**Rolling lockable storage cabinet: product brief**

**Who and why**
- Home mechanics and small workshops need to lock up tools, paint and oils, and to move the store when they clean or rearrange.
- The product is a tall storage cabinet with doors, shelves and casters, sold packed flat and put together at home.

**Storage**
- Three adjustable shelves plus the floor, each for 60 kg (240 kg in all), with no lasting bend.
- Each shelf at least 800 x 350 mm. It sags 5 mm at most when full and moves in steps of 50 mm or finer.

**Doors**
- Open at least 150 degrees, with a pull of 40 N at most.
- One key secures everything. Locked doors stay shut against a 100 N pull by hand.

**Moving and parking**
- Passes a doorway 760 mm wide and 2,030 mm high.
- Parked floor space at most 1,100 x 650 mm, doors shut and wheels at any angle.
- Fully loaded, it takes a 250 N push at shoulder height, along its width, without a lasting lean.
- Can be held still by foot.
- Empty mass at most 80 kg.

**Packing and assembly**
- No packed piece over 1,100 x 550 mm.
- The buyer needs only screwdrivers, and handles no loose nuts.

**Surroundings**
- Unheated, damp garages; level but rough concrete; oil and knocks.

**Business**
- 30,000 a year.
- Cost at the factory gate: 150 euros at most, packed.

**Who makes it**
- A metal furniture maker with the usual laser cutting, press, folding, tube, welding and painting lines, and an assembly and packing hall.
- Regular suppliers cover castings, extrusions, turned parts, wire, plastics, rubber, board, glass, electrical parts and hardware.

---

**What the brief asks in numbers**

I rate each shelf and the floor at 68 kg (667 N), 13 % above the brief. That is 272 kg of goods. With about 70 kg of cabinet, 342 kg stands on the floor. Counting on only three of the four casters, as is usual, gives 342 / 3 = 114 kg each.

**Decisions**

1. **Folded sheet steel, not board.** An 18 mm chipboard shelf of the smallest size allowed, 800 x 350, sags about 9 mm under 60 kg (5WL³/384EI, with E = 2,500 MPa). The limit is 5. Stainless would suit the damp, but about 60 kg at some 3 euros a kilogram is 180 euros, more than the whole cost aim. So the sheet is low-carbon DC01, 0.6 to 2 mm thick, powder coated.

2. **Body 914 x 457 x 1,829, split to pack flat.** A one-piece side would be 1,600 long, and the carton allows 1,100. Each side is therefore two halves of 800, the back is four sections, and each door is two halves. The longest piece is the lower lock rod, at 943.

3. **Sides that carry the weight in posts.** Each half is a 0.8 ribbed skin with 1.2 posts welded into its folded edges and rails between them. Three shelves put about 500 N on a post. Its slotted section is about 100 mm², so it sees 5 MPa. The posts stand end to end, so the joint only has to keep them in line. An angle inside does that, with three long and four short screws. The long ones pass through sleeves, so tightening cannot crush the rail. Post holes mirror about the middle, so one front post and one rear post serve every place.

4. **Shelves in hooks.** Bolted shelves would need a tool for each move. Here four hooks hang in slots at 40 mm pitch. Lift a hook 6 mm and it draws out.

5. **A shelf of thin sheet with a stiffener.** A bare 1 mm deck spanning 398 between its rims works out at about 35 mm of sag as a simple strip. A 2 mm deck would still figure at over 4 mm and adds 2.8 kg. A 0.8 hat section under the 1 mm deck halves the span instead. Taken as one beam over 876, the shelf sees 667 x 876 / 8 = 73,000 N·mm, or about 68 MPa at its lower edge.

6. **The back as a shear wall.** A 250 N push along the width racks the body. Four loose panels would slide on one another and bend their thin side walls. Each section therefore laps the one below and is screwed to it twice, at 125 N a screw. Corner plates stiffen the open front.

7. **Two doors, hinged outside the face.** One door would swing over 800 mm into the room. Two of 410 halve that. The hinge pin stands 4.5 before the body's front face, so a door folds back to about 186 degrees. The upper hinge crosses the joint of the side and ties the halves again. Ribs and a double hat stiffen the 0.8 skins.

8. **Magnets to hold, rods to lock.** Each door covers 17 of the 40 mm of two 30 N catches: 2 x 30 x 17 / 40 = 25.5 N, or 28 N at the pull. There is no centre post for a plain cam to catch, so a quarter turn drives two 6 mm rods into top and base. The crank is 16 and the gap 3, which leaves 13 mm engaged. The left door's lip lies behind the right door, so one lock holds both. A tongue on the cam also ties the doors together at lock height.

9. **Four swivel casters.** Wheels are 127 mm, for rough concrete. A 135 kg caster would do for the 114 counted above, but if the floor lifts one clear, the two beside it carry 342 / 2 = 171 kg each, so all four are rated 180. The front pedals lock wheel and fork together. With only the wheels braked, the forks could swivel about them and let the cabinet shift by up to twice the trail, 2 x 33 = 66 mm. Each caster bolts with four M8 screws to a 2 mm pad welded into the base's corner.

**Making it at 30,000 a year**

- Skins, doors and backs: turret punched and ribbed, then folded. One rib tool serves every panel, which spares a large press tool for each and helps the cost aim. The ribs stay clear of folds and holes.
- Top, base and shelves: blanked in one stroke, then folded into trays. Returns leave room for the brake's punch.
- Posts, rails, hooks, plates and brackets: press dies. M4 threads in 1.2 mm sheet and thicker are drawn collars; thinner sheet and the casters' M8 screws get weld nuts.
- Stiffeners: roll formed, one section all along.
- Bumpers (PP), pull bezels and cups (ABS): injection moulded with draft.
- Hooks, cam, rods and the tether's eye rub on other parts, so they are zinc plated.
- Bought: hinges, lock, catches, casters, screws, weld nuts, and the tether's strap, wall hook and plugs.

**Putting it together**

1. Factory: weld and coat side halves, trays, shelves and door halves. Fit the pulls, lock, cam and upper rod.
2. Join the halves of each side with its angle.
3. Join the halves of each door; add the lower rod.
4. Screw the sides to base and top.
5. Fit the back from the bottom up, two screws in each seam. The middle screw at the top also holds the tether's eye.
6. Fit casters, corner plates, bumpers and catches.
7. Plug the wall, screw on the tether's wall hook, tread down both front pedals and hook the cabinet on. Hang the doors, then the hooks and shelves.

**Check against the brief**

| Target | Verdict |
|---|---|
| 60 kg a level, no lasting bend | To be proof loaded; main sections are lightly stressed, but small spots where posts and welds bear on the decks may pass yield. Their stress is to be worked out before release, and any that does pass needs a spreader plate or thicker sheet |
| Shelf 800 x 350 | Met: 906 x 398 |
| Sag 5 mm | Estimated 3.3 at 68 kg; to be tested |
| Steps of 50 mm | Missed at one place: 40 within each half, but 160 across the joint of the sides. Its rails and angle are in the way, so a finer step there means a new joint: can you live with one wide step? |
| Doors open 150 degrees | Met: 186 |
| Pull 40 N | Met on the catches' rating: 28 N, if the right door is opened first. Missed if the left is: its lip drags the right door along, at about 57 N in all, so weaker catches must be chosen |
| One key | Met: one lock holds the right door by its rods and the left by its lip |
| Locked, 100 N | To be tested; the rods take about 50 N each, but the joint in the door will flex |
| Doorway | Met: 1,829 high, 578 deep with casters swung out |
| Floor space | Met: 1,060 x 578 at the worst wheel angles, with the front pedals 133 from their swivels. Casters may be ordered with pedals reaching up to 150, which gives 2 x (397 + 150) = 1,094 |
| 250 N push | To be tested |
| Held still by foot | To be tested: the two front pedals lock fork and wheel together, which takes a dearer caster |
| 80 kg empty | Estimated 70; to be weighed |
| Packed 1,100 x 550 | Met: longest 943, widest 457 |
| Screwdrivers, no loose nuts | No loose nuts: met. Screwdrivers: missed for the wall tether, whose plugs need a drill: will you allow the buyer that one tool? For the rest, met: the M4 domed screws are ordered with a cross recess, as standard ISO 7380 has a hexagon socket and would need a key |
| Damp, oil and knocks | Coated or plated steel, and corner bumpers; to be tested |
| 150 euros | Not costed, and suppliers' prices and shop times must be added up before tools are ordered; plain steel, the shared rib tool and shared posts serve it, while the dearer casters and the tether add to the bill |

**Weak spots**

- Tipping is the main one. Empty, with both doors open, I estimate it tips at a little over 4 degrees, and fully loaded at 7.8. It is for level floors, and even there a child hanging on an open door could pull it over. So the carton holds a wall tether, to be hooked on before the doors are unlocked: a short strap, a wall hook and plugs, rated 500 N, for the 2 mm eye at the top of the back. A 50 kg child on the edge of an open door hangs up to 0.52 m ahead of the front wheels and pulls the tether, 1.82 m up, with at most 490 x 0.52 / 1.82 = 140 N. It is still to be proved by a pull on the open doors.
- The doors have no stay. One forced past the corner plates will dent. That is unsolved: each door needs a stay or a buffer, not in the model yet.
- The gap between the doors is 6 mm, and there is no seal.
- Swung outward, a front pedal reaches up to 78 mm past the body and a rear wheel 43, but the bumpers only 13, so a pedal or wheel can meet a wall or a foot first. Deeper bumpers would spare the wall; for the foot the casters must move inward, which has to be weighed against tipping.
- If rough concrete lifts one caster clear, the two beside it carry about half the load each, 171 kg against a rating of 180. The body has to twist enough to keep all four down; this is to be tested.

The model that follows shows the tether's eye, but not its strap, wall hook and plugs, nor the works inside the caster locks. The cabinet must not go into production before the tether has been proved. Your answers on the wide shelf step and the drill are needed before the post dies are ordered.

design.py (build123d, millimetres) builds the pieces and their assembly, and ends with product, the parts list, where each made piece names the folder of its shop programs. Its other words: bodies: what moves as one, the first standing still; joins: how the copies of a body hold; joints: a tree, each at 0 in the pose drawn; stops: copies that meet at the end of a range; loops: pins that close a linkage; rolls: how it runs on the floor; order: each copy with the way it comes from, and how far; show: about six seconds of the product at work; along: threaded on before the wire is fixed; carries: the load of its use; yearly: how many are made in a year; spec: the ratings, loads, sizes and flows of such a product. Part 1 of 2:

FILE: design.py
"""Rolling two-door steel storage cabinet, sold flat-packed."""
from math import asin, atan2, degrees, hypot

from build123d import *

WIDTH, DEPTH, HEIGHT = 914, 457, 1829
RIM, HALF = 38, 800                        # depth of top and base, height of a side half
Z_TOP = HEIGHT - RIM
Z_SPLICE = Z_TOP - HALF
Z_FLOOR = Z_SPLICE - HALF
LEFT, RIGHT = HANDS = -1, 1
T_BACK, T_SKIN, T_TRAY, T_FRAME, T_BRACKET, T_PLATE = 0.6, 0.8, 1, 1.2, 1.5, 2    # sheet thicknesses
Z_CASTER = Z_FLOOR - RIM + T_TRAY
M4, CLEAR, COLLAR = 4, 5, 1.3              # thread, clearance hole, height of a drawn collar
NUT_HOLE = {M4: 6, 8: 10.5}                # centres the collar of a DIN 929 weld nut
SINK_D, SINK_HOLE = 7.5, 5.2               # seat of a DIN 966 M4 head
RIB_W, RIB_H, RIB_PITCH = 3, 1.5, 28.3     # crest, depth, pitch; being pressed, they also stand out inside

# Sides
POST_W, POST_D = 38, 25
POST_MID = POST_W / 2
SIDE_RIB_END, UPPER_RIBS, LOWER_RIBS = 32, 28, 27
SLOT_W, SLOT_L, SLOT_PITCH, SLOT_ROWS, SLOT_SPAN = 5, 20, 40, 18, 20
RAIL_H, RAIL_L = 20, DEPTH - 2 * POST_D
SLEEVE_D, SLEEVE_L = 8, RAIL_H - T_FRAME
RAIL_SCREWS, ANGLE_SCREWS = (-163, 0, 163), (-143, 143)

# Top, base and shelves
TOP_RETURN, TOP_RETURN_L, RETURN = 32, 680, 10
HAT_W, HAT_H, HAT_FLANGE, HAT_L, TOP_HAT_L = 50, 15, 15, 896, 830    # stiffeners
DRAIN_L, DRAIN_W, DRAIN_PITCH, DRAINS = 16, 8, 180, 4
SHELF_W, SHELF_D, SHELF_H = 906, 398, 17
SEAT_ROOM, CORNER_GAP = 10, 0.4            # room for a hook's tongue beside a return, gap of a shelf's corner
SHELF_SEATS = (350, 870, 1270)             # above the cabinet's floor
HOOK_W, HOOK_REACH, HOOK_NECK, HOOK_NOSE = 23, 8, 8, 6
HOOK_NECKS, HOOK_WINDOW = (-20, 20), (-5.5, 14.5)    # from the seat: where the tabs bear, and the tongue's window
SEAT_W, SEAT_OUT, SEAT_H = 12, 10.5, 7     # the hook's tongue
PAD_W, PAD_D, PAD_LAP, PAD_IN = 114, 102, 12, (60, 55)

BACK_H, BACK_W, BACK_RECESS, BACK_LIP, BACK_LIP_L = 400, 835, 15, 28, 720
BACK_SCREWS, LIP_SCREWS = (-170, 0, 170), (-330, 0, 330)
SEAM_SCREWS, SEAM_DROP, SEAM_RETURN = (-230, 230), 5.5, 9    # a seam's screws, how far under it they stand, and the return for their nuts
BACK_RIB_SPANS, BACK_RIB_ROWS = ((-400, -15), (15, 400)), range(-6, 7)

# Corner plates and bumpers
PLATE_H, PLATE_ARM, PLATE_SIDE, PLATE_FRONT, PLATE_CHAMFER, PLATE_R = 67, 75, 58, 36, 8, 1.5
ARM_SCREW, SIDE_SCREW = 64, 32
MID_H, MID_FRONT_SCREW, MID_SIDE_SCREW = 102, 30, (18, 37)
BUMPER_L, BUMPER_T, BUMPER_H, BUMPER_R, BUMPER_SCREWS = 77, 13, 37, 11, (13, 64)
BUMPER_WALL = 2.6

# Doors: x runs from the free edge, y up from the joint of the halves, z out of the face
DOOR_W, DOOR_T, DOOR_GAP, DOOR_PROUD, LIP, DOOR_RIM = 410, 17, 3, 2.5, 12, 14.5
DOOR_RETURN, CUT_BACK = 10.5, 56
LOWER_H = 653
UPPER_H = 2 * HALF - 2 * DOOR_GAP - LOWER_H
Z_JOINT = Z_FLOOR + DOOR_GAP + LOWER_H
DOOR_RIB_END, SHORT_RIB_END, SHORT_RIBS = 8, 73, range(1, 9)
DOOR_HAT_W, DOOR_HAT_OUT, DOOR_HAT_IN = 140, 44, 13    # width of the stiffener, and its walls from the middle
T_DOOR_HAT = 0.6
OPEN = {LEFT: 90, RIGHT: 45}
KNUCKLE_R, KNUCKLE_L, LEAF_T, LEAF_W = 3, 25, 1, 19
HINGE_OUT, HINGE_SCREW_Y = 4.5, 9.5        # the pin before the post's face and the screws behind it
HINGE_X, HINGE_PITCH = WIDTH / 2 - POST_W - KNUCKLE_R, 150
HINGES = {False: (325, 644, (-2, -1, 0, 1, 2)), True: (1125, 938, (-3, -2, -1, 1, 2, 3))}    # middle, length, screws
BRACKET_X, BRACKET_H = (15, 81), 54
BRACKET_SCREWS = [(x, y) for y in (-6, 6) for x in (25, 64)]
EDGE_SCREWS, EDGE_SCREW_Z, JOIN_SCREW = (-46, -28, 28, 46), -10, 340
PULL_X, PULL_Y, BEZEL_W, BEZEL_H, BEZEL_T = 42, 142, 49, 200, 3
GRIP_W, GRIP_H, GRIP_OFFSET, CUP_W, CUP_H, CUP_WALL = 25, 156, 4, 37, 172, 2
PULL_SCREWS, BOSS_D, BOSS_H, EAR_H = ((0, 93), (0, -93), (-21.5, 0)), 5, 3.2, 4.2

# Lock and catches
LOCK_X, LOCK_Y = 44, 10 * RIB_PITCH
LOCK_D, LOCK_FLATS, SQUARE = 16, 14, 6     # M16 cam lock in a double-D hole
CAM_Z, CRANK, TONGUE, CAM_W = -20, 16, 60, 16
ROD_D, ROD_FLAT, ROD_EYE, ROD_CHAMFER = 6, 28, 7, 0.5
SHOULDER_D, SHOULDER_L, PIVOT_L = 5.5, 3, 8    # DIN 923 M4
ROD_Z = CAM_Z - T_PLATE - SHOULDER_L / 2
ROD_L = {True: UPPER_H - LOCK_Y + ROD_EYE, False: LOWER_H + LOCK_Y + ROD_EYE}
GUIDE_W, GUIDE_IN = 32, DOOR_RETURN + 2 * T_BRACKET    # width, and its tab from the door's end
CATCH_W, CATCH_D, CATCH_H, CATCH_EAR, CATCH_SCREW = 40, 15, 13, 1, 26
CATCH_Y = DOOR_T - DOOR_PROUD + CATCH_D / 2 - DEPTH / 2

# Casters
WHEEL_D, WHEEL_W, TRAIL, SWIVEL, AXLE_D, FORK_W = 127, 45, 33, -15, 10, 58
CASTER_HOLES, CASTER_T, M8_CLEAR = (80, 60), 3, 9    # EN 12532 plate for M8
AXLE = Pos(0, -TRAIL, WHEEL_D / 2 - Z_CASTER)

X, Y, Z = Vector(1, 0, 0), Vector(0, 1, 0), Vector(0, 0, 1)
UP, DOWN = (Align.CENTER, Align.CENTER, Align.MIN), (Align.CENTER, Align.CENTER, Align.MAX)


# Sheet-metal features. A seat lies on the face that a screw enters, with z pointing out of it.
def seat(x, y, z, out=Z):
    return Plane((x, y, z), z_dir=out).location


def fold(plane, line, t, length, radius=None):
    """A sheet that lies on the left of the line, folded at right angles; the inside radius is t unless given."""
    line = [Vector(p) for p in line]
    runs = [(b - a).normalized() for a, b in zip(line, line[1:])]
    other = [p + Z.cross(a + b) * t for p, a, b in zip(line, [Vector(), *runs], [*runs, Vector()])]
    with BuildSketch(plane) as section:
        with BuildLine():
            for points, side in ((line, 1), (other, -1)):
                at = points[0]
                for corner, a, b in zip(points[1:], runs, runs[1:]):
                    r = (radius or t) + (t if a.cross(b).Z * side > 0 else 0)
                    Line(at, corner - a * r)
                    at = corner + b * r
                    TangentArc(corner - a * r, at, tangent=a)
                Line(at, points[-1])
            Line(line[0], other[0])
            Line(line[-1], other[-1])
        make_face()
    extrude(section.sketch, length / 2, both=True)


def pierce(t, seats, d=CLEAR):
    with Locations(*seats):
        Cylinder(d / 2, t, align=DOWN, mode=Mode.SUBTRACT)


def tap(t, seats):
    """M4 threads in collars drawn from the sheet."""
    with Locations(*seats), Locations((0, 0, -t)):
        Cylinder((M4 + t) / 2, COLLAR, align=DOWN)
    pierce(t + COLLAR, seats, M4)


def countersink(t, seats):
    with Locations(*seats):
        CounterSinkHole(SINK_HOLE / 2, SINK_D / 2, t, 90)


def cut(plane, outline, depth):
    """A window of the given outline, from the plane inward."""
    extrude(plane * outline, -depth, mode=Mode.SUBTRACT)


def slot(x, y, length, width, angle=0):
    with BuildSketch() as outline, Locations((x, y)):
        SlotOverall(length, width, angle)
    return outline.sketch


def ribs(t, rows, z=0):
    """Ribs pressed into the face at z; each row is (from x, to x, y) of a crest."""
    forms = {}
    for length in {b - a for a, b, _ in rows}:
        forms[length] = extrude(slot(0, 0, length + 2 * RIB_H, RIB_W + 2 * RIB_H), -RIB_H, taper=45, mode=Mode.PRIVATE)
    for level, mode in ((z - t, Mode.ADD), (z, Mode.SUBTRACT)):
        add([Pos((a + b) / 2, y, level) * forms[b - a] for a, b, y in rows], mode=mode)


def channel(span, h, rim=0):
    """The line of a face with both edges folded down, and returns if it has a rim."""
    line = [(span / 2, -h), (span / 2, 0), (-span / 2, 0), (-span / 2, -h)]
    return [(span / 2 - rim, -h), *line, (rim - span / 2, -h)] if rim else line


def tray(w, d, h, t, end_rim=0, long_rim=0):
    fold(Plane.XZ, channel(w, h, end_rim), t, d - 4 * t)
    fold(Plane.YZ, channel(d, h, long_rim), t, w - 4 * t)


def returns(plane, span, h, t, rim, length):
    """Returns along the middle of two opposite rims of a tray, with a relief at each end."""
    with BuildSketch(plane) as relief, Locations((-span / 2, -h), (span / 2, -h)):
        Rectangle(2 * t, 6 * t)
    extrude(relief.sketch, length / 2 + 2 * t, both=True, mode=Mode.SUBTRACT)
    fold(plane, channel(span, h, rim), t, length)


# Screw patterns. A corner's frame has x and y pointing into the cabinet from its own vertical edge.
CORNERS = [Pos(x * WIDTH / 2, y * DEPTH / 2) * Rot(Z=90 * k) for k, (x, y) in enumerate(((-1, -1), (1, -1), (1, 1), (-1, 1)))]
RAIL_POINTS = [(hand * (WIDTH / 2 - POST_MID), y) for hand in HANDS for y in RAIL_SCREWS]
PADS = [Pos(x * (WIDTH / 2 - PAD_IN[0]), y * (DEPTH / 2 - PAD_IN[1]), Z_CASTER) for y in (-1, 1) for x in HANDS]
PAD_HOLES = [Pos(x * CASTER_HOLES[0] / 2, y * CASTER_HOLES[1] / 2) for x in (-1, 1) for y in (-1, 1)]
ROD_SLOT = slot(HINGE_X - KNUCKLE_R - DOOR_W + LOCK_X, -DEPTH / 2 - DOOR_PROUD - ROD_Z, 18, ROD_D + 2)


def corner_seats(fronts, sides, out=0):
    return [seat(x, -out, z, -Y) for x, z in fronts] + [seat(-out, y, z, -X) for y, z in sides]


def top_plate_seats(hand, out=0, levels=(-RIM / 2, -RIM / 2 - RIM)):
    """In the frame of the corner; the right one is a quarter turn on, so its legs change places."""
    front = [(POST_MID, z) for z in levels] + [(ARM_SCREW, levels[0])]
    side = [(SIDE_SCREW, z) for z in levels]
    return corner_seats(*(front, side)[::-hand], out)


def mid_plate_seats(out=0):
    y, z = MID_SIDE_SCREW
    return corner_seats([(POST_MID, k * MID_FRONT_SCREW) for k in (-1, 1)], [(y, -z), (y, z)], out)


def bumper_seats(out=0):
    return corner_seats(*[[(s, 0) for s in BUMPER_SCREWS]] * 2, out)


def lip_seats(z):
    return [seat(x, DEPTH / 2, z, Y) for x in LIP_SCREWS]


def seam_seats(edge, z):
    """In the frame of a back section, at its lower (-1) or upper (1) edge."""
    return [seat(x, edge * BACK_H / 2 - SEAM_DROP, z) for x in SEAM_SCREWS]


def angle_seats(levels, out=0):
    return [seat(POST_W + out, y, z, X) for y in ANGLE_SCREWS for z in levels]


def skin_seats(hand, upper):
    """In the skin's frame, for the corner plates."""
    y, z = MID_SIDE_SCREW
    points = [(y, z - HALF / 2), (SIDE_SCREW, (HALF - RIM) / 2)] if upper else [(y, HALF / 2 - z)]
    return [seat(-hand * (DEPTH / 2 - y), z, 0) for y, z in points]


# Sheet of 1 mm or less has a weld nut behind each screw
INNER_POINTS = RAIL_POINTS + [(k * CATCH_SCREW, CATCH_Y) for k in (-1, 1)]
TOP_SEATS = ([corner * s for corner, hand in zip(CORNERS, HANDS) for s in top_plate_seats(hand, levels=[-RIM / 2])]
             + lip_seats(-RIM / 2) + [seat(x, y, -RIM, -Z) for x, y in INNER_POINTS])
BASE_SEATS = ([Pos(Z=-RIM / 2) * corner * s for corner in CORNERS for s in bumper_seats()]
              + lip_seats(-RIM / 2) + [seat(x, y, 0) for x, y in INNER_POINTS])


# Sides
def make_side_skin(hand, upper):
    """Its face lies in z = 0, with y up from the middle."""
    front, splice, end = -hand, -HALF / 2 if upper else HALF / 2, DEPTH / 2 - SIDE_RIB_END
    way = 1 if upper else -1
    rows = [(-end, end, splice + way * (k + 0.5) * RIB_PITCH) for k in range(UPPER_RIBS if upper else LOWER_RIBS)]
    flange = [splice + way * MID_FRONT_SCREW]
    if upper:
        flange.append((HALF - RIM) / 2)
        rows[-1] = (*sorted((front * (end - 12), -front * end)), rows[-1][2])    # clears the plate's nut
    with BuildPart() as skin:
        fold(Plane.XZ, channel(DEPTH, POST_W - 2 * T_FRAME), T_SKIN, HALF)
        ribs(T_SKIN, rows)
        pierce(T_SKIN, skin_seats(hand, upper), NUT_HOLE[M4])
        pierce(T_SKIN, [seat(front * DEPTH / 2, y, -POST_MID, front * X) for y in flange]
               + [seat(-front * DEPTH / 2, k * BACK_H / 2 + y, -POST_MID, -front * X) for k in (-1, 1) for y in BACK_SCREWS])
    return skin.part


def make_post(front):
    """Both ends are alike, so that one post serves all four places."""
    if front:
        hinge = {(middle + k * HINGE_PITCH) % HALF - HALF / 2 for middle, _, screws in HINGES.values() for k in screws}
        face = [HALF / 2 - MID_FRONT_SCREW, (HALF - RIM) / 2]
    else:
        hinge, face = [], [BACK_H / 2 + z for z in BACK_SCREWS]
    with BuildPart() as post:
        fold(Plane.XY, [(2 * T_SKIN, T_SKIN), (POST_W, T_SKIN), (POST_W, POST_D), (T_SKIN, POST_D)], T_FRAME, HALF)
        with BuildSketch(Plane.XZ.offset(-POST_D)), Locations((POST_MID, 0)), GridLocations(SLOT_SPAN, SLOT_PITCH, 2, SLOT_ROWS):
            RectangleRounded(SLOT_W, SLOT_L, 0.6)
        extrude(amount=T_FRAME, mode=Mode.SUBTRACT)
        tap(T_FRAME, [seat(POST_MID, T_SKIN, k * z, -Y) for z in face for k in (-1, 1)]
            + [seat(POST_W, HINGE_SCREW_Y, z, X) for z in {k * z for z in hinge for k in (-1, 1)}])
    return post.part


def make_rail(tapped):
    """A channel, open below, that lies on the skin's ribs."""
    outer = T_SKIN + RIB_H
    with BuildPart() as rail:
        fold(Plane.XZ, [(POST_W, -RAIL_H), (POST_W, 0), (outer, 0), (outer, -RAIL_H)], T_FRAME, RAIL_L)
        with Locations(*[(outer, k * RAIL_L / 2, -RAIL_H) for k in (-1, 1)]):
            Box(2 * T_FRAME, 26, 14, mode=Mode.SUBTRACT)    # clears the top plate's nut
        (tap if tapped else pierce)(T_FRAME, [seat(POST_MID, y, 0) for y in RAIL_SCREWS])
        tap(T_FRAME, angle_seats([-RAIL_H / 2]))
    return rail.part


def make_sleeve():
    """It stands inside a rail and takes the squeeze of a long screw"""
    with BuildPart() as sleeve:
        Cylinder(SLEEVE_D / 2, SLEEVE_L, align=UP)
        Hole(CLEAR / 2)
    return sleeve.part


def make_splice_angle():
    t = T_BRACKET
    with BuildPart() as angle:
        fold(Plane.XZ, [(4, RAIL_H), (POST_W, RAIL_H), (POST_W, -RAIL_H)], t, RAIL_L - 7)
        pierce(t, [seat(POST_MID, y, RAIL_H + t) for y in RAIL_SCREWS] + angle_seats((-RAIL_H / 2, RAIL_H / 2), t))
    return angle.part


# Top, base, shelves and back
def make_top():
    with BuildPart() as top:
        tray(WIDTH, DEPTH, RIM, T_SKIN, end_rim=TOP_RETURN)
        returns(Plane.YZ, DEPTH, RIM, T_SKIN, TOP_RETURN, TOP_RETURN_L)
        cut(Plane.XY.offset(T_SKIN - RIM), ROD_SLOT, T_SKIN)
        pierce(T_SKIN, TOP_SEATS, NUT_HOLE[M4])
    return top.part


def make_base():
    with BuildPart() as base:
        tray(WIDTH, DEPTH, RIM, T_TRAY, long_rim=RETURN)
        cut(Plane.XY, ROD_SLOT, T_TRAY)
        pierce(T_TRAY, BASE_SEATS, NUT_HOLE[M4])
    return base.part


def make_stiffener(length):
    """A hat section under a deck, with drain slots."""
    half = [(HAT_W / 2 + HAT_FLANGE, 0), (HAT_W / 2, 0), (HAT_W / 2, T_SKIN - HAT_H)]
    with BuildPart() as hat:
        fold(Plane.YZ, half + [(-y, z) for y, z in half[::-1]], T_SKIN, length)
        with BuildSketch(Plane.XY.offset(-HAT_H)), GridLocations(DRAIN_PITCH, 0, DRAINS, 1):
            SlotOverall(DRAIN_L, DRAIN_W)
        extrude(amount=T_SKIN, mode=Mode.SUBTRACT)
    return hat.part


def make_caster_pad(hand):
    """It fills a corner of the base: two short walls lap the rims, two tall ones stand on the deck"""
    t, h = T_PLATE, RIM - 2 * T_TRAY
    x, y = (s - T_TRAY for s in PAD_IN)
    with BuildPart() as pad:
        fold(Plane.XZ.offset(PAD_D / 2 - y), [(PAD_W - x, -h), (PAD_W - x, 0), (-x, 0), (-x, -PAD_LAP)], t, PAD_D - 4 * t)
        fold(Plane.YZ.offset(PAD_W / 2 - x), [(y, -PAD_LAP), (y, 0), (y - PAD_D, 0), (y - PAD_D, -h)], t, PAD_W - 4 * t)
        pierce(t, [Pos(), *PAD_HOLES], NUT_HOLE[8])
        if hand == RIGHT:
            mirror(about=Plane.YZ, mode=Mode.REPLACE)
    return pad.part


def make_shelf():
    """The stiffener bears on the ends' returns, and closed corners hand its load on to the hooks."""
    t, w, d, h = T_TRAY, SHELF_W, SHELF_D, SHELF_H
    with BuildPart() as shelf:
        tray(w, d, h, t)
        with BuildSketch(Plane.XY.offset(-h)):
            Rectangle(w - 2 * t - CORNER_GAP, d)
            Rectangle(w, d - 2 * t - CORNER_GAP)
            Rectangle(w - 2 * t, d - 2 * t, mode=Mode.SUBTRACT)
        extrude(amount=h - 3 * t)
        returns(Plane.YZ, d, h, t, RETURN, w - 2 * CUT_BACK)
        returns(Plane.XZ, w, h, t, RETURN, d - 2 * SEAT_ROOM)
    return shelf.part


def make_hook():
    """Its back lies on the post in y = 0; the shelf's rim stands in the tongue at z = 0."""
    t, half = T_PLATE, HOOK_W / 2
    low, high = HOOK_NECKS
    sill, lintel = HOOK_WINDOW
    with BuildPart() as hook:
        with BuildSketch(Plane.XZ):
            with Locations((0, (low + high + HOOK_NECK - HOOK_NOSE) / 2)):
                Rectangle(HOOK_W - 4 * t, high - low + HOOK_NECK + HOOK_NOSE)
            with Locations((0, (low + HOOK_NECK + high) / 2)):
                RectangleRounded(HOOK_W, high - low - HOOK_NECK - 2 * t, t / 2)
            with Locations((0, (sill + lintel) / 2)):
                RectangleRounded(SEAT_W + 2 * t, lintel - sill, 0.7, mode=Mode.SUBTRACT)
        extrude(amount=-t)
        fold(Plane.YZ, [(t, sill - t), (t, -t), (SEAT_OUT, -t), (SEAT_OUT, SEAT_H)], t, SEAT_W)
        for z in HOOK_NECKS:
            fold(Plane.XY.offset(z + HOOK_NECK / 2), [(half, -HOOK_REACH), (half, t), (-half, t), (-half, -HOOK_REACH)], t, HOOK_NECK)
            with Locations(*[(k * (half - t / 2), -HOOK_REACH, z) for k in (-1, 1)]):
                Box(t, HOOK_REACH - t, HOOK_NOSE, align=(Align.CENTER, Align.MIN, Align.MAX))
    return hook.part


def make_back(lips, screwed):
    """A pan sunk between the posts, whose lower lip is screwed to what is below it, so that the four resist racking as one; z points rearward."""
    t, h, sunk = T_BACK, BACK_H - 1, T_BACK - BACK_RECESS
    side = [(WIDTH / 2 - 2, t), (BACK_W / 2 - t, t), (BACK_W / 2 - t, sunk)]
    seam_return = [] if 1 in lips else [(h / 2 - SEAM_RETURN, -t)]
    with BuildPart() as back:
        fold(Plane.XZ, side + [(-x, z) for x, z in side[::-1]], t, h - 4 * t)
        fold(Plane.YZ, [*seam_return, (h / 2 - t, -t), (h / 2 - t, sunk), (t - h / 2, sunk), (t - h / 2, -t)], t, BACK_W - 4 * t)
        for k in lips:
            fold(Plane.YZ, [(k * (h / 2 + BACK_LIP), t), (k * (h / 2 - t), t), (k * (h / 2 - t), -5)][::k], t, BACK_LIP_L)
        ribs(t, [(*span, k * RIB_PITCH) for span in BACK_RIB_SPANS for k in BACK_RIB_ROWS], sunk)
        pierce(t, [seat(k * (WIDTH / 2 - POST_MID), y, t) for k in (-1, 1) for y in BACK_SCREWS]
               + [seat(x, k * (BACK_H + RIM) / 2, t) for k in screwed for x in LIP_SCREWS]
               + [s for k in (-1, 1) if k not in screwed for s in seam_seats(k, t if k in lips else 0)])
    return back.part


def make_tether_eye():
    """The strap hooks into its outer leg; a tongue below the top back's lip keeps it from turning on its one screw."""
    t, low = T_PLATE, -RIM / 2 - T_BACK - 0.7 - T_PLATE
    with BuildPart() as eye:
        fold(Plane.YZ, [(-8, low), (t, low), (t, 9), (14, 9)], t, 30, radius=1)
        fillet(eye.edges().filter_by(Axis.Z).group_by(Axis.Y)[-1], 5)
        pierce(t, [seat(0, t, 0, Y), seat(0, 8.5, 9 + t)])
    return eye.part

# Corner plates and bumpers
def corner_plate(front, side, top, bottom, seats):
    """Two legs of the given outlines, joined by a bend that is tighter than the corner it covers."""
    t = T_PLATE
    with BuildPart() as plate:
        fold(Plane.XY.offset((top + bottom) / 2), [(2 * t, 0), (0, 0), (0, 2 * t)], t, top - bottom, radius=PLATE_R)
        for plane, outline in ((Plane.XZ, front), (Plane.YZ.offset(-t), side)):
            with BuildSketch(plane) as leg:
                Polygon((t, bottom), *outline, (t, top), align=None)
                chamfer([v for v in leg.vertices() if v.X > t and v.Y in (top, bottom) or v.X == PLATE_ARM], PLATE_CHAMFER)
            extrude(amount=t)
        countersink(t, seats)
    return plate.part


def make_top_plate(hand):
    front = [(PLATE_FRONT, -PLATE_H), (PLATE_FRONT, -RIM), (PLATE_ARM, -RIM), (PLATE_ARM, -1)]
    side = [(PLATE_SIDE, -PLATE_H), (PLATE_SIDE, -1)]
    return corner_plate(*(front, side)[::-hand], -1, -PLATE_H, top_plate_seats(hand, T_PLATE))


def make_mid_plate():
    leg = [(PLATE_FRONT, -MID_H / 2), (PLATE_FRONT, MID_H / 2)]
    return corner_plate(leg, leg, MID_H / 2, -MID_H / 2, mid_plate_seats(T_PLATE))


def bumper_form(length, under=0):
    """The rounded L, so much under its outside."""
    with BuildPart() as form:
        with BuildSketch(Plane.YZ) as section:
            Trapezoid(BUMPER_H - 2 * under, BUMPER_T - under, 87, rotation=90, align=(Align.CENTER, Align.MIN))
            fillet(section.vertices().group_by(Axis.X)[0], BUMPER_R - under)
        extrude(amount=length)
        revolve(Pos(length, 0) * section.sketch.face(), Axis((length, 0, 0), Z), 90)
        mirror(about=Plane((0, 0, 0), z_dir=X - Y))
        revolve(section.sketch.face(), -Axis.Z, 90)
    return form.part

def make_bumper(drilled=True):
    """Cored along its diagonal; two ribs beside the screws stand in for bosses"""
    mouth = BUMPER_L + BUMPER_T - 0.7
    with BuildPart() as hollow:
        with BuildSketch(Plane((mouth / 2, mouth / 2, 0), x_dir=Y - X, z_dir=X + Y)):
            RectangleRounded(hypot(mouth, mouth), BUMPER_H - 2 * BUMPER_WALL, BUMPER_R - BUMPER_WALL)
            with GridLocations(0, 9, 1, 2):
                Rectangle(2 * mouth, 1.1, mode=Mode.SUBTRACT)
        extrude(amount=-mouth, taper=0.6)
        add(bumper_form(mouth, BUMPER_WALL), mode=Mode.INTERSECT)
    with BuildPart() as bumper:
        add(bumper_form(BUMPER_L))
        add(hollow.part, mode=Mode.SUBTRACT)
        if drilled:
            countersink(BUMPER_WALL, bumper_seats(BUMPER_T))
    return bumper.part


# Doors. Each is drawn as the right one; the left is its mirror image, with a lip.
def edge_seats(x=0, levels=EDGE_SCREWS):
    return [seat(x, y, EDGE_SCREW_Z, -X) for y in levels]


def make_door(hand, upper):
    t, way, h = T_SKIN, 1 if upper else -1, UPPER_H if upper else LOWER_H
    middle = (DOOR_W / 2, way * h / 2, 0)
    across = channel(DOOR_W, DOOR_T, DOOR_RETURN)
    rows = [(SHORT_RIB_END if upper and k in SHORT_RIBS else DOOR_RIB_END, DOOR_W - DOOR_RIB_END, way * (k + 0.5) * RIB_PITCH)
            for k in range(int(h / RIB_PITCH))]
    with BuildPart() as door:
        fold(Plane(middle, Y, X), channel(h, DOOR_T, DOOR_RETURN), t, DOOR_W - 4 * t)
        fold(Plane(middle, X, -Y), channel(DOOR_W, DOOR_T - 2 * t), t, h - 4 * t)
        fold(Plane(middle, X, -Y), across if hand == RIGHT else [*across[:3], (0, 0)], t, h - 2 * CUT_BACK)
        if hand == LEFT:
            fold(Plane(middle, X, -Y), [(0, 0), *across[3:5], (-DOOR_W / 2 - LIP, -DOOR_T)], t, h - 2 * DOOR_RIM)
        ribs(t, rows)
        pierce(t, edge_seats(levels=[y for y in EDGE_SCREWS if y * way > 0]))
        pierce(t, [seat(x, y, -DOOR_T, -Z) for x, y in BRACKET_SCREWS if y * way > 0])
        pierce(t, [seat(JOIN_SCREW, 0, -DOOR_T / 2, -way * Y)])
        if upper:
            cut(Plane.XY, slot(PULL_X + GRIP_OFFSET, PULL_Y, GRIP_H + 2, GRIP_W + 2, 90), t)    # the fingers pull on steel
            pierce(t, [Pos(PULL_X + x, PULL_Y + y) for x, y in PULL_SCREWS], BOSS_D + 0.6)
        if upper and hand == RIGHT:
            cut(Plane.XY, Pos(LOCK_X, LOCK_Y) * double_d(0.3), t)
        if hand == LEFT:
            mirror(about=Plane.YZ, mode=Mode.REPLACE)
    return door.part


def make_door_stiffener(h):
    """A double hat that lies on the ribs, along x."""
    t, deep = T_DOOR_HAT, RIB_H + T_SKIN + T_DOOR_HAT - DOOR_T
    outer, inner = DOOR_HAT_OUT - t, DOOR_HAT_IN + t
    half = [(DOOR_HAT_W / 2, 0), (outer, 0), (outer, deep), (inner, deep), (inner, 0)]
    with BuildPart() as stiffener:
        fold(Plane.YZ, half + [(-y, z) for y, z in half[::-1]], t, h - 2 * DOOR_RIM)
    return stiffener.part


def make_door_bracket():
    """It straddles the rims of both halves; two ears lie against the free edge."""
    t, foot = T_BRACKET, -T_SKIN - RIB_H
    near, far = BRACKET_X
    half = [(BRACKET_H, foot), (DOOR_RIM, foot), (DOOR_RIM, -DOOR_T)]
    ear = BRACKET_H - DOOR_RIM - 3 * t
    with BuildPart() as bracket:
        fold(Plane.YZ.offset((near + far) / 2), half + [(-y, z) for y, z in half[::-1]], t, far - near)
        fillet([e for e in bracket.edges().group_by(Axis.X)[-1] if abs(e.center().Y) == BRACKET_H], 5)
        for k in (-1, 1):
            fold(Plane.XZ.offset(k * (BRACKET_H - ear / 2)), [(near, foot), (T_SKIN, foot), (T_SKIN, 2 - DOOR_T)], t, ear)
            cut(Plane.XY.offset(foot), slot(PULL_X, k * BRACKET_H, 26, 20, 90), t)
        pierce(t, [seat(x, y, -DOOR_T - t, -Z) for x, y in BRACKET_SCREWS])
        tap(t, edge_seats(T_SKIN))
    return bracket.part


def make_pull_bezel():
    with BuildPart() as bezel:
        with BuildSketch():
            RectangleRounded(BEZEL_W, BEZEL_H, 4)
        extrude(amount=BEZEL_T, taper=3)
        fillet(bezel.edges().group_by(Axis.Z)[-1], 1)
        extrude(slot(GRIP_OFFSET, 0, GRIP_H, GRIP_W, 90), BEZEL_T, taper=-3, mode=Mode.SUBTRACT)
        with Locations(*PULL_SCREWS):
            Cone(BOSS_D / 2 - 0.1, BOSS_D / 2, BOSS_H, align=DOWN)
        pierce(BOSS_H + 2, [Pos(x, y, 2) for x, y in PULL_SCREWS], 1.7)    # pilots for ST2.2
    return bezel.part


def make_pull_cup():
    """It lies behind the skin; its ears take the bezel's bosses."""
    deep = DOOR_T - T_SKIN
    with BuildPart() as cup:
        extrude(slot(0, 0, CUP_H, CUP_W, 90), -deep, taper=2)
        fillet(cup.edges().group_by(Axis.Z)[0], 2 * CUP_WALL)
        for x, y in PULL_SCREWS:
            extrude(slot(0.9 * x, 0.97 * y, 9 + hypot(0.2 * x, 0.06 * y), 9, 90 if y else 0), -EAR_H, taper=2)
        with BuildPart(mode=Mode.SUBTRACT) as hollow:
            extrude(slot(0, 0, CUP_H - 2 * CUP_WALL, CUP_W - 2 * CUP_WALL, 90), CUP_WALL - deep, taper=2)
            fillet(hollow.edges().group_by(Axis.Z)[0], CUP_WALL)
        with Locations(*PULL_SCREWS):
            CounterBoreHole(1.3, BOSS_D / 2 + 0.2, BOSS_H - T_SKIN + 0.2, EAR_H)
    return cup.part


# Lock
def double_d(play=0):
    with BuildSketch() as outline:
        Circle((LOCK_D + play) / 2)
        Rectangle(LOCK_FLATS + play, 2 * LOCK_D, mode=Mode.INTERSECT)
    return outline.sketch


def make_lock_cam():
    with BuildPart() as cam:
        with BuildSketch() as outline:
            SlotCenterToCenter(2 * CRANK, CAM_W)
            SlotCenterPoint((0, (TONGUE - CAM_W / 2) / 2), (0, TONGUE - CAM_W / 2), CAM_W)
            fillet([v for v in outline.vertices() if abs(v.X) < CAM_W and abs(v.Y - CAM_W / 2) < 0.1], 3)
            Rectangle(SQUARE + 0.2, SQUARE + 0.2, mode=Mode.SUBTRACT)
        extrude(amount=-T_PLATE)
        tap(T_PLATE, [seat(k * CRANK, 0, -T_PLATE, -Z) for k in (-1, 1)])
    return cam.part


def make_lock_rod(length):
    """Along x from its eye, which is hammered flat."""
    start = ROD_FLAT - ROD_EYE
    with BuildPart() as rod:
        with BuildSketch(Plane.YZ.offset(start)) as flat:
            RectangleRounded(1.96 * ROD_D, 0.4 * ROD_D, 0.1)
        with BuildSketch(Plane.YZ.offset(start + 1.2 * ROD_D)) as wire:
            Circle(ROD_D / 2)
        loft()
        extrude(flat.sketch, -ROD_FLAT)
        extrude(wire.sketch, length - ROD_FLAT - 1.2 * ROD_D)
        chamfer(rod.edges().sort_by(Axis.X)[-1], ROD_CHAMFER)
        Hole(SHOULDER_D / 2 + 0.15)
    return rod.part


def make_rod_guide():
    """It lies in the door's end rim and its return, and takes a pull on the locked door; y points to the door's end."""
    t = T_BRACKET
    rim, step = -T_SKIN - t, T_SKIN + t - DOOR_T
    with BuildPart() as guide:
        fold(Plane.YZ, [(rim, -2 * t), (rim, step), (-GUIDE_IN, step), (-GUIDE_IN, ROD_Z - ROD_D - t)], t, GUIDE_W)
        fillet(guide.edges().filter_by(Axis.Y).group_by(Axis.Z)[0], 5)
        pierce(t, [seat(0, -GUIDE_IN, ROD_Z, -Y)], ROD_D + 0.6)
    return guide.part


# Bought parts
def make_screw(d, length, head_d, head_h, edge, shoulder=0, sunk=False):
    """A domed head with a cross recess."""
    r = head_d / 2
    under = [(d / 2, d / 2 - r)] if sunk else [(d / 2, -shoulder), (SHOULDER_D / 2, -shoulder), (SHOULDER_D / 2, 0)] if shoulder else [(d / 2, 0)]
    with BuildPart() as screw:
        with BuildSketch(Plane.XZ):
            with BuildLine():
                Polyline((r / 3, head_h), (0, head_h), (0, -length), (d / 2, -length), *under, (r, 0), (r, edge))
                RadiusArc((r / 3, head_h), (r, edge), 1.3 * r)
            make_face()
        revolve(axis=Axis.Z)
        with BuildSketch(Plane.XY.offset(head_h)):
            Rectangle(0.9 * d, d / 5)
            Rectangle(d / 5, 0.9 * d)
        extrude(amount=-0.4 * d, mode=Mode.SUBTRACT)
    return screw.part


def make_nut(d, flats, h, sides=6, collar=0):
    with BuildPart() as nut:
        with BuildSketch():
            RegularPolygon(flats / 2, sides, major_radius=False, rotation=180 / sides)
        extrude(amount=collar - h)
        if collar:
            Cylinder(NUT_HOLE[d] / 2 - 0.03, collar, align=UP)
        Hole(d / 2)
    return nut.part


def make_hinge_leaf(upper, fixed):
    """Of the right door, shut; the pin is drawn with the leaf that is screwed to the post."""
    _, length, screws = HINGES[upper]
    count = round(length / KNUCKLE_L / 2 - 0.5) * 2 + 1
    pitch, bore = length / count, KNUCKLE_R - LEAF_T
    with BuildPart() as leaf:
        with BuildSketch():
            Circle(KNUCKLE_R)
            with Locations((bore if fixed else -KNUCKLE_R, 0)):
                Rectangle(LEAF_T, LEAF_W, align=Align.MIN)
            Circle(bore, mode=Mode.SUBTRACT)
        extrude(amount=length / 2, both=True)
        with Locations(*[(0, 0, (k + 0.5) * pitch - length / 2) for k in range(fixed, count, 2)]):
            Cylinder(KNUCKLE_R + 0.2, pitch + 0.3, mode=Mode.SUBTRACT)
        if fixed:
            with Locations(*[(0, 0, (k + 0.5) * pitch - length / 2) for k in range(0, count, 2)]):
                Cylinder(bore, pitch - 0.3)
            Cylinder(bore - 0.05, length - 1)
            pierce(LEAF_T, hinge_seats(screws))
    return leaf.part


def hinge_seats(screws):
    return [seat(KNUCKLE_R - LEAF_T, HINGE_OUT + HINGE_SCREW_Y, k * HINGE_PITCH, -X) for k in screws]


def make_lock_body():
    with BuildPart() as body:
        Cylinder(11, 3, align=UP)
        fillet(body.edges().sort_by(Axis.Z)[-1], 2)
        extrude(double_d(), CAM_Z + 1)
        Hole(5.55)
    return body.part


def make_lock_plug():
    with BuildPart() as plug:
        with Locations((0, 0, CAM_Z)):
            Cylinder(5.5, 4 - CAM_Z, align=UP)
            Cylinder(6.5, 0.9, align=UP)
            Box(SQUARE, SQUARE, T_PLATE - 0.2, align=DOWN)
            Cylinder(M4 / 2, 18, mode=Mode.SUBTRACT)
        with Locations((0, 0, 3.1)):
            Cylinder(6.5, 1.4, align=UP)
            Box(7, 1.8, 12, mode=Mode.SUBTRACT)
    return plug.part


def make_catch():
    with BuildPart() as catch:
        Box(CATCH_W, CATCH_D, CATCH_H, align=UP)
        Box(2 * CATCH_SCREW + 14, CATCH_D - 2, CATCH_EAR, align=UP)
        pierce(CATCH_EAR, [Pos(k * CATCH_SCREW, 0, CATCH_EAR) for k in (-1, 1)])
    return catch.part


def make_caster_plate():
    with BuildPart() as plate:
        with BuildSketch():
            RectangleRounded(105, 85, 10)
        extrude(amount=-CASTER_T)
        for r, top, h in ((30, CASTER_T, 7), (8, 10, 5), (14, 15, 2)):    # race, king pin and its head
            with Locations((0, 0, -top)):
                Cylinder(r, h, align=DOWN)
        pierce(CASTER_T, PAD_HOLES, M8_CLEAR)
    return plate.part


def make_caster_fork():
    r, hub = FORK_W / 2, AXLE.position
    with BuildPart() as fork:
        with BuildSketch(Plane.XY.offset(-10)):
            SlotCenterPoint((0, -r), (0, 0), FORK_W)
        extrude(amount=-100)
        offset(amount=-3, openings=fork.faces().sort_by(Axis.Z)[0], kind=Kind.INTERSECTION)
        with BuildSketch(Plane.YZ) as cheek:
            Polygon((3 - r, -10), (hub.Y - 14, hub.Z - 12), (hub.Y + 9, hub.Z - 12), (r, -18), (r, -10), align=None)
            fillet(cheek.vertices().group_by(Axis.Y)[0], 10)
        extrude(amount=r, both=True, mode=Mode.INTERSECT)
        with Locations((0, 0, -10)):
            Cylinder(14, 4.9, align=DOWN)
        Cylinder(8.05, 40, mode=Mode.SUBTRACT)
        with Locations(AXLE):
            Cylinder(AXLE_D / 2, FORK_W + 8, rotation=(0, 90, 0))
        for x in (-r - 6, r + 3):
            with BuildSketch(Plane.YZ.offset(x)), Locations((hub.Y, hub.Z)):
                RegularPolygon(8.5, 6, major_radius=False, rotation=30)
            extrude(amount=6)
    return fork.part


def make_caster_wheel():
    r, w = WHEEL_D / 2, WHEEL_W / 2
    half = [(w + 3.3, AXLE_D / 2 + 0.05), (w + 3.3, 13), (w, 13), (w, 22), (w - 3, 23), (w - 3, 27), (w - 1, 28), (w - 1, 32),
            (w - 8, 34), (w - 8, 43), (w - 1, 45), (w - 1, 52), (w, 52), (w, r)]
    with BuildPart() as wheel:
        with BuildSketch() as section:
            Polygon(*half, *[(-x, y) for x, y in half[::-1]], align=None)
            fillet(section.vertices().group_by(Axis.Y)[-1], 4)
        revolve(axis=Axis.X)
    return wheel.part


def make_brake_pedal():
    """Its tread lies behind the wheel; the works that lock wheel and fork are inside the bought caster and not drawn."""
    with BuildPart() as pedal:
        with BuildSketch(Plane.YZ.offset(FORK_W / 2 + 0.1)):
            Circle(24)
            Polygon((-90, 0), (-90, -4), (-9, -22), (9, -22), (9, 0), align=None)
            Circle(AXLE_D / 2 + 0.05, mode=Mode.SUBTRACT)
        extrude(amount=2.8)
        with BuildSketch(), Locations((3, -84)):
            RectangleRounded(57.8, 26, 4)
        extrude(amount=-2.8)
    return pedal.part


# Places
SIDES = [Pos(hand * WIDTH / 2, 0) * Rot(Z=90 + 90 * hand) for hand in HANDS]    # x points inward
HALVES = [(side, hand, z) for side, hand in zip(SIDES, HANDS) for z in (Z_FLOOR, Z_SPLICE)]
POSTS = {(hand, y): Pos(hand * WIDTH / 2, y * DEPTH / 2) * Rot(90 + 90 * y, 90 + 90 * hand, 0) for hand in HANDS for y in (-1, 1)}
BACKS = [Plane((0, DEPTH / 2, Z_FLOOR + (k + 0.5) * BACK_H), -X, Y).location for k in range(4)]
SHELVES = [Pos(Z=Z_FLOOR + z + SHELF_H) for z in SHELF_SEATS]
SWIVELS = [pad * Rot(Z=SWIVEL) for pad in PADS]
CATCHES = [Pos(0, CATCH_Y, Z_FLOOR), Pos(0, CATCH_Y, Z_TOP) * Rot(Y=180)]
PIVOT = {hand: Pos(hand * HINGE_X, -DEPTH / 2 - HINGE_OUT) for hand in HANDS}
SWING = {hand: PIVOT[hand] * Rot(Z=hand * OPEN[hand]) for hand in HANDS}
DOOR = {hand: SWING[hand] * Pos(-hand * (KNUCKLE_R + DOOR_W), HINGE_OUT - DOOR_PROUD, Z_JOINT) * Rot(X=90) for hand in HANDS}
LOCK = DOOR[RIGHT] * Pos(LOCK_X, LOCK_Y)
GUIDES = {True: Pos(LOCK_X, UPPER_H), False: Pos(LOCK_X, -LOWER_H) * Rot(Z=180)}
EYES = {upper: LOCK * Pos(CRANK if upper else -CRANK, 0, ROD_Z) for upper in GUIDES}
GUIDE_HOLES = {upper: (DOOR[RIGHT] * place * Pos(0, T_BRACKET / 2 - GUIDE_IN, ROD_Z)).position for upper, place in GUIDES.items()}
LOCK_AXIS = Plane(LOCK).z_dir
RODS = {upper: Plane(eye.position, GUIDE_HOLES[upper] - eye.position, LOCK_AXIS) for upper, eye in EYES.items()}


def on_door(hand, x=0, y=0, z=0):
    """For pieces that serve both doors: on the left one they are upside down."""
    return DOOR[hand] * Pos(hand * x, y, z) * Rot(Z=90 - 90 * hand)


def on_hinge(place, hand, upper):
    return place[hand] * Pos(Z=Z_FLOOR + HINGES[upper][0]) * Rot(Y=90 - 90 * hand)


def skin_place(hand, z):
    return Plane((hand * WIDTH / 2, 0, z + HALF / 2), hand * Y, hand * X).location


if __name__ == "__main__":
    front_post, rear_post, rail, splice_rail = make_post(True), make_post(False), make_rail(False), make_rail(True)
    angle, stiffener, shelf, hook = make_splice_angle(), make_stiffener(HAT_L), make_shelf(), make_hook()
    left_pad, right_pad = (Rot(X=180) * make_caster_pad(hand) for hand in HANDS)
    middle_back, mid_plate, bumper = make_back([-1], []), make_mid_plate(), make_bumper()
    upper_hat, lower_hat, bracket = make_door_stiffener(UPPER_H), make_door_stiffener(LOWER_H), make_door_bracket()
    bezel, cup, guide, catch = make_pull_bezel(), make_pull_cup(), make_rod_guide(), make_catch()
    leaves = {(upper, fixed): make_hinge_leaf(upper, fixed) for upper in HINGES for fixed in (False, True)}
    plate, fork, wheel, pedal = make_caster_plate(), make_caster_fork(), make_caster_wheel(), make_brake_pedal()
    m4x8, m4x30, m8x18 = make_screw(M4, 8, 7.6, 2.2, 0.4), make_screw(M4, 30, 7.6, 2.2, 0.4), make_screw(8, 18, 16, 6, 2.7)
    sunk10, sunk18 = (make_screw(M4, length, SINK_D, 1, 0.1, sunk=True) for length in (10, 18))
    pull_screw, pivot_screw = make_screw(2.2, 6.5, 4, 1.8, 0.9), make_screw(M4, PIVOT_L, 8.5, 2.4, 1.8, SHOULDER_L)
    edge_screw = make_screw(M4, 6, 8, 1.2, 0.6)
    m8_nut, m4_nut = make_nut(8, 14, 6.5, collar=0.9), make_nut(M4, 9, 3.5, collar=0.55)
    square_nut, sleeve = make_nut(M4, 7, 3.5, sides=4), make_sleeve()
    top_corners = [Pos(Z=HEIGHT) * corner for corner in CORNERS[:2]]
    mid_corners = [Pos(Z=Z_SPLICE) * POSTS[hand, -1] for hand in HANDS]
    base_corners = [Pos(Z=Z_FLOOR - RIM / 2) * corner for corner in CORNERS]
    splices = [side * Pos(Z=Z_SPLICE) for side in SIDES]
    assembly = Compound(children=[
        Pos(Z=Z_FLOOR) * make_base(),  # Base-1
        Pos(Z=HEIGHT) * make_top(),  # Top-1
        *[Pos(Z=Z_FLOOR) * s * Pos(Z=-T_TRAY) * m4_nut for s in BASE_SEATS],  # Base nut
        *[Pos(Z=HEIGHT) * s * Pos(Z=-T_SKIN) * m4_nut for s in TOP_SEATS],  # Top nut
        Pos(Z=HEIGHT - T_SKIN) * make_stiffener(TOP_HAT_L),  # Top stiffener-1
        *[place * Pos(Z=-T_TRAY) * stiffener for place in [*SHELVES, Pos(Z=Z_FLOOR)]],  # Stiffener
        *[place * left_pad for place in (PADS[0], PADS[3] * Rot(Z=180))],  # Left caster pad
        *[place * right_pad for place in (PADS[1], PADS[2] * Rot(Z=180))],  # Right caster pad
        *[place * hole * Pos(Z=T_PLATE) * Rot(X=180) * m8_nut for place in PADS for hole in PAD_HOLES],  # Weld nut
        skin_place(LEFT, Z_FLOOR) * make_side_skin(LEFT, False),  # Left lower skin-1
        skin_place(LEFT, Z_SPLICE) * make_side_skin(LEFT, True),  # Left upper skin-1
        skin_place(RIGHT, Z_FLOOR) * make_side_skin(RIGHT, False),  # Right lower skin-1
        skin_place(RIGHT, Z_SPLICE) * make_side_skin(RIGHT, True),  # Right upper skin-1

        *[skin_place(hand, z) * s * Pos(Z=-T_SKIN) * m4_nut for _, hand, z in HALVES for s in skin_seats(hand, z == Z_SPLICE)],  # Side nut
        *[Pos(Z=z + HALF / 2) * POSTS[hand, -1] * front_post for _, hand, z in HALVES],  # Front post
        *[Pos(Z=z + HALF / 2) * POSTS[hand, 1] * rear_post for _, hand, z in HALVES],  # Rear post
        *[side * Pos(Z=z + RAIL_H) * rail for side, _, z in HALVES],  # Rail
        *[side * Pos(Z=Z_TOP) * rail for side in SIDES],  # Rail
        *[side * Pos(POST_MID, y, z) * sleeve for side, _, z in HALVES for y in RAIL_SCREWS],  # Sleeve
        *[place * splice_rail for place in splices],  # Splice rail
        *[place * angle for place in splices],  # Splice angle
        *[place * Pos(POST_MID, y, RAIL_H + T_BRACKET) * m4x30 for place in splices for y in RAIL_SCREWS],  # Splice screw
        *[place * s * m4x8 for place in splices for s in angle_seats((-RAIL_H / 2, RAIL_H / 2), T_BRACKET)],  # Angle screw
        *[Pos(x, y, Z_FLOOR + RAIL_H) * m4x30 for x, y in RAIL_POINTS],  # Base screw
        *[seat(x, y, Z_TOP - T_FRAME, -Z) * m4x8 for x, y in RAIL_POINTS],  # Top screw
        *[place * shelf for place in SHELVES],  # Shelf
        *[Pos(hand * (WIDTH / 2 - POST_MID), y * RAIL_L / 2, Z_FLOOR + z) * Rot(Z=90 + 90 * y) * hook for z in SHELF_SEATS for y in (-1, 1) for hand in HANDS],  # Shelf hook
        BACKS[0] * make_back([-1], [-1]),  # Lowest back-1
        *[place * middle_back for place in BACKS[1:3]],  # Middle back
        BACKS[3] * make_back([-1, 1], [1]),  # Top back-1

        *[place * s * square_nut for place in BACKS[:3] for s in seam_seats(1, -T_BACK)],  # Seam nut
        *[place * Pos(k * (WIDTH / 2 - POST_MID), y, T_BACK) * m4x8 for place in BACKS for k in (-1, 1) for y in BACK_SCREWS],  # Back screw
        Pos(0, DEPTH / 2 + T_BACK, HEIGHT - RIM / 2) * make_tether_eye(),  # Tether eye-1
        *[s * Pos(Z=T_BACK + T_PLATE * (z == HEIGHT and x == 0)) * m4x8 for z in (Z_FLOOR, HEIGHT) for x, s in zip(LIP_SCREWS, lip_seats(z - RIM / 2))],  # Back screw
        *[place * s * m4x8 for place in BACKS[1:] for s in seam_seats(-1, T_BACK)],  # Back screw
        top_corners[0] * make_top_plate(LEFT),  # Left top plate-1
        top_corners[1] * make_top_plate(RIGHT),  # Right top plate-1
        *[place * mid_plate for place in mid_corners],  # Middle plate
        *[place * s * sunk10 for place, hand in zip(top_corners, HANDS) for s in top_plate_seats(hand, T_PLATE)],  # Plate screw
        *[place * s * sunk10 for place in mid_corners for s in mid_plate_seats(T_PLATE)],  # Plate screw
        *[place * bumper for place in base_corners],  # Bumper
        *[place * s * sunk18 for place in base_corners for s in bumper_seats(BUMPER_T)],  # Bumper screw, thread lock
        *[place * catch for place in CATCHES],  # Magnetic catch
        *[place * Pos(k * CATCH_SCREW, 0, CATCH_EAR) * m4x8 for place in CATCHES for k in (-1, 1)],  # Catch screw
        *[place * plate for place in PADS[:2]],  # Front caster plate
        *[place * plate for place in PADS[2:]],  # Rear caster plate
        *[place * fork for place in SWIVELS[:2]],  # Front caster fork
        *[place * fork for place in SWIVELS[2:]],  # Rear caster fork
        *[place * AXLE * wheel for place in SWIVELS[:2]],  # Front caster wheel
        *[place * AXLE * wheel for place in SWIVELS[2:]],  # Rear caster wheel
        *[place * AXLE * pedal for place in SWIVELS[:2]],  # Brake pedal
        *[place * hole * seat(0, 0, -CASTER_T, -Z) * m8x18 for place in PADS for hole in PAD_HOLES],  # Caster screw, thread lock
        DOOR[LEFT] * make_door(LEFT, False),  # Left lower door-1
        DOOR[LEFT] * make_door(LEFT, True),  # Left upper door-1
        DOOR[RIGHT] * make_door(RIGHT, False),  # Right lower door-1
        DOOR[RIGHT] * make_door(RIGHT, True),  # Right upper door-1
        *[on_door(hand, DOOR_W / 2, -LOWER_H / 2, -T_SKIN - RIB_H) * Rot(Z=90) * lower_hat for hand in HANDS],  # Lower door stiffener
        *[on_door(hand, DOOR_W / 2, UPPER_H / 2, -T_SKIN - RIB_H) * Rot(Z=90) * upper_hat for hand in HANDS],  # Upper door stiffener
        *[on_hinge(PIVOT, hand, False) * leaves[False, True] for hand in HANDS],  # Lower post leaf
        *[on_hinge(SWING, hand, False) * leaves[False, False] for hand in HANDS],  # Lower door leaf
        *[on_hinge(PIVOT, hand, True) * leaves[True, True] for hand in HANDS],  # Upper post leaf
        *[on_hinge(SWING, hand, True) * leaves[True, False] for hand in HANDS],  # Upper door leaf
        *[on_hinge(PIVOT, hand, upper) * s * m4x8 for hand in HANDS for upper in HINGES for s in hinge_seats(HINGES[upper][2])],  # Hinge screw, thread lock
        *[DOOR[hand] * Pos(hand * x, y, T_SKIN - DOOR_T) * Rot(X=180) * square_nut for hand in HANDS for x, y in BRACKET_SCREWS],  # Door nut
        *[DOOR[hand] * seat(hand * JOIN_SCREW, -T_SKIN, -DOOR_T / 2, Y) * square_nut for hand in HANDS],  # Joining nut
        *[on_door(hand) * bracket for hand in HANDS],  # Door bracket
        *[on_door(hand) * seat(x, y, -DOOR_T - T_BRACKET, -Z) * m4x8 for hand in HANDS for x, y in BRACKET_SCREWS],  # Bracket screw
        *[on_door(hand) * s * edge_screw for hand in HANDS for s in edge_seats()],  # Edge screw
        *[DOOR[hand] * seat(hand * JOIN_SCREW, T_SKIN, -DOOR_T / 2, Y) * m4x8 for hand in HANDS],  # Door screw
        *[on_door(hand, PULL_X, PULL_Y) * bezel for hand in HANDS],  # Pull bezel
        *[on_door(hand, PULL_X, PULL_Y, -T_SKIN) * cup for hand in HANDS],  # Pull cup
        *[on_door(hand, PULL_X, PULL_Y) * seat(x, y, -T_SKIN - EAR_H, -Z) * pull_screw for hand in HANDS for x, y in PULL_SCREWS],  # Pull screw
        LOCK * make_lock_body(),  # Lock body-1
        LOCK * make_lock_plug(),  # Lock plug-1
        LOCK * Pos(Z=-T_SKIN) * make_nut(LOCK_D, 19, 4),  # Lock nut-1
        LOCK * Pos(Z=CAM_Z) * make_lock_cam(),  # Lock cam-1
        LOCK * seat(0, 0, CAM_Z - T_PLATE, -Z) * make_screw(M4, 8, 8, 3.1, 1.4),  # Cam screw, thread lock-1
        RODS[True].location * make_lock_rod(ROD_L[True]),  # Upper lock rod-1
        RODS[False].location * make_lock_rod(ROD_L[False]),  # Lower lock rod-1
        *[eye * seat(0, 0, -SHOULDER_L / 2, -Z) * pivot_screw for eye in EYES.values()],  # Pivot screw, thread lock
        *[DOOR[RIGHT] * place * guide for place in GUIDES.values()],  # Rod guide
    ])


# The product
def some(name, first, last=None):
    return [f"{name}-{k}" for k in range(first, (last or first) + 1)]


def nth(name, k, count):
    """The k-th set of so many copies, from 1."""
    return some(name, (k - 1) * count + 1, k * count)


def put(copies, way=None, travel=60):
    step = {"put": [copies] if isinstance(copies, str) else copies}
    return step | ({"path": way} if isinstance(way, list) else {"from": way, "travel": travel} if way else {})


def group(name, steps, way=None, travel=60):
    return [{"group": name, "steps": steps}, put("@" + name, way, travel)]


def side_half(hand, upper):
    """Its name, and its skin, posts, rails and sleeves."""
    k, n = 1 + (hand == RIGHT), 1 + 2 * (hand == RIGHT) + upper
    name = f"{NAMES[hand]} {LEVELS[upper].lower()}"
    return name, (f"{name} skin-1", f"Front post-{n}", f"Rear post-{n}", f"Rail-{n}", f"Rail-{4 + k}" if upper else f"Splice rail-{k}", *nth("Sleeve", n, 3))


def side_nuts(hand, upper):
    lower, *others = nth("Side nut", 1 + (hand == RIGHT), 3)
    return others if upper else [lower]


def side_steps(hand):
    k, inward, steps = 1 + (hand == RIGHT), -hand * X, []
    for upper in LEVELS:
        name, (skin, *frame) = side_half(hand, upper)
        steps += group(f"{name} side", [put(skin), put(side_nuts(hand, upper), inward), put(frame[:2], inward), put(frame[2:4], inward), put(frame[4:], -Z)], Z if upper else None)
    return steps + [put(f"Splice angle-{k}", inward), put(nth("Splice screw", k, 3), Z), put(nth("Angle screw", k, 4), inward)]


def door_nuts(k, upper):
    return nth("Door nut", 2 * k - 1 + upper, 2) + [f"Joining nut-{k}"] * (not upper)


def door_steps(hand):
    k, door, steps = 1 + (hand == RIGHT), Plane(DOOR[hand]), []
    behind, to_hinge = -door.z_dir, hand * door.x_dir
    for upper, level in LEVELS.items():
        name = f"{NAMES[hand]} {level.lower()} door"
        half = [put(f"{name}-1"), put(f"{level} door stiffener-{k}", behind), put([f"{level} door leaf-{k}", f"{level} post leaf-{k}"], to_hinge)]
        half.append(put(door_nuts(k, upper), [(15 if upper else -15) * Z, 40 * behind]))
        if hand == RIGHT:
            half.append(put(f"Rod guide-{2 - upper}", [(-15 if upper else 15) * Z, 40 * behind]))
        if upper:
            half += [put(f"Pull bezel-{k}", -behind), put(f"Pull cup-{k}", behind), put(nth("Pull screw", k, 3), behind)]
        steps += group(name, half, Z if upper else None)
    steps += [put(f"Door screw-{k}", [24 * Z, 40 * behind]), put(f"Door bracket-{k}", behind),
              put(nth("Bracket screw", k, 4), behind), put(nth("Edge screw", k, 4), -to_hinge)]
    if hand == RIGHT:
        steps += [put(["Lock body-1", "Lock plug-1"], -behind), put("Lock nut-1", behind), put("Lock cam-1", behind), put("Cam screw, thread lock-1", behind),
                  *[put(f"{LEVELS[upper]} lock rod-1", [-(GUIDE_IN + 1) * rod.x_dir, 40 * behind]) for upper, rod in RODS.items()],
                  put(some("Pivot screw, thread lock", 1, 2), behind)]
    return steps


def screws_in(name, first, seats):
    """A step for each direction that the screws are driven from."""
    ways = {}
    for k, place in enumerate(seats, first):
        ways.setdefault(tuple(round(c) for c in Plane(place).z_dir), []).append(f"{name}-{k}")
    return [put(copies, way) for way, copies in ways.items()]


def nuts_in(name, seats):
    """Each nut comes up into its tray and passes over the returns."""
    return [put(f"{name}-{k}", [-5 * p.z_dir, Vector(p.origin.X, p.origin.Y) / -2, -60 * Z]) for k, p in enumerate(map(Plane, seats), 1)]


def way_out(hand):
    """From one side to the middle, and out at the front."""
    return [-hand * (WIDTH / 2) * X, -1.5 * DEPTH * Y]
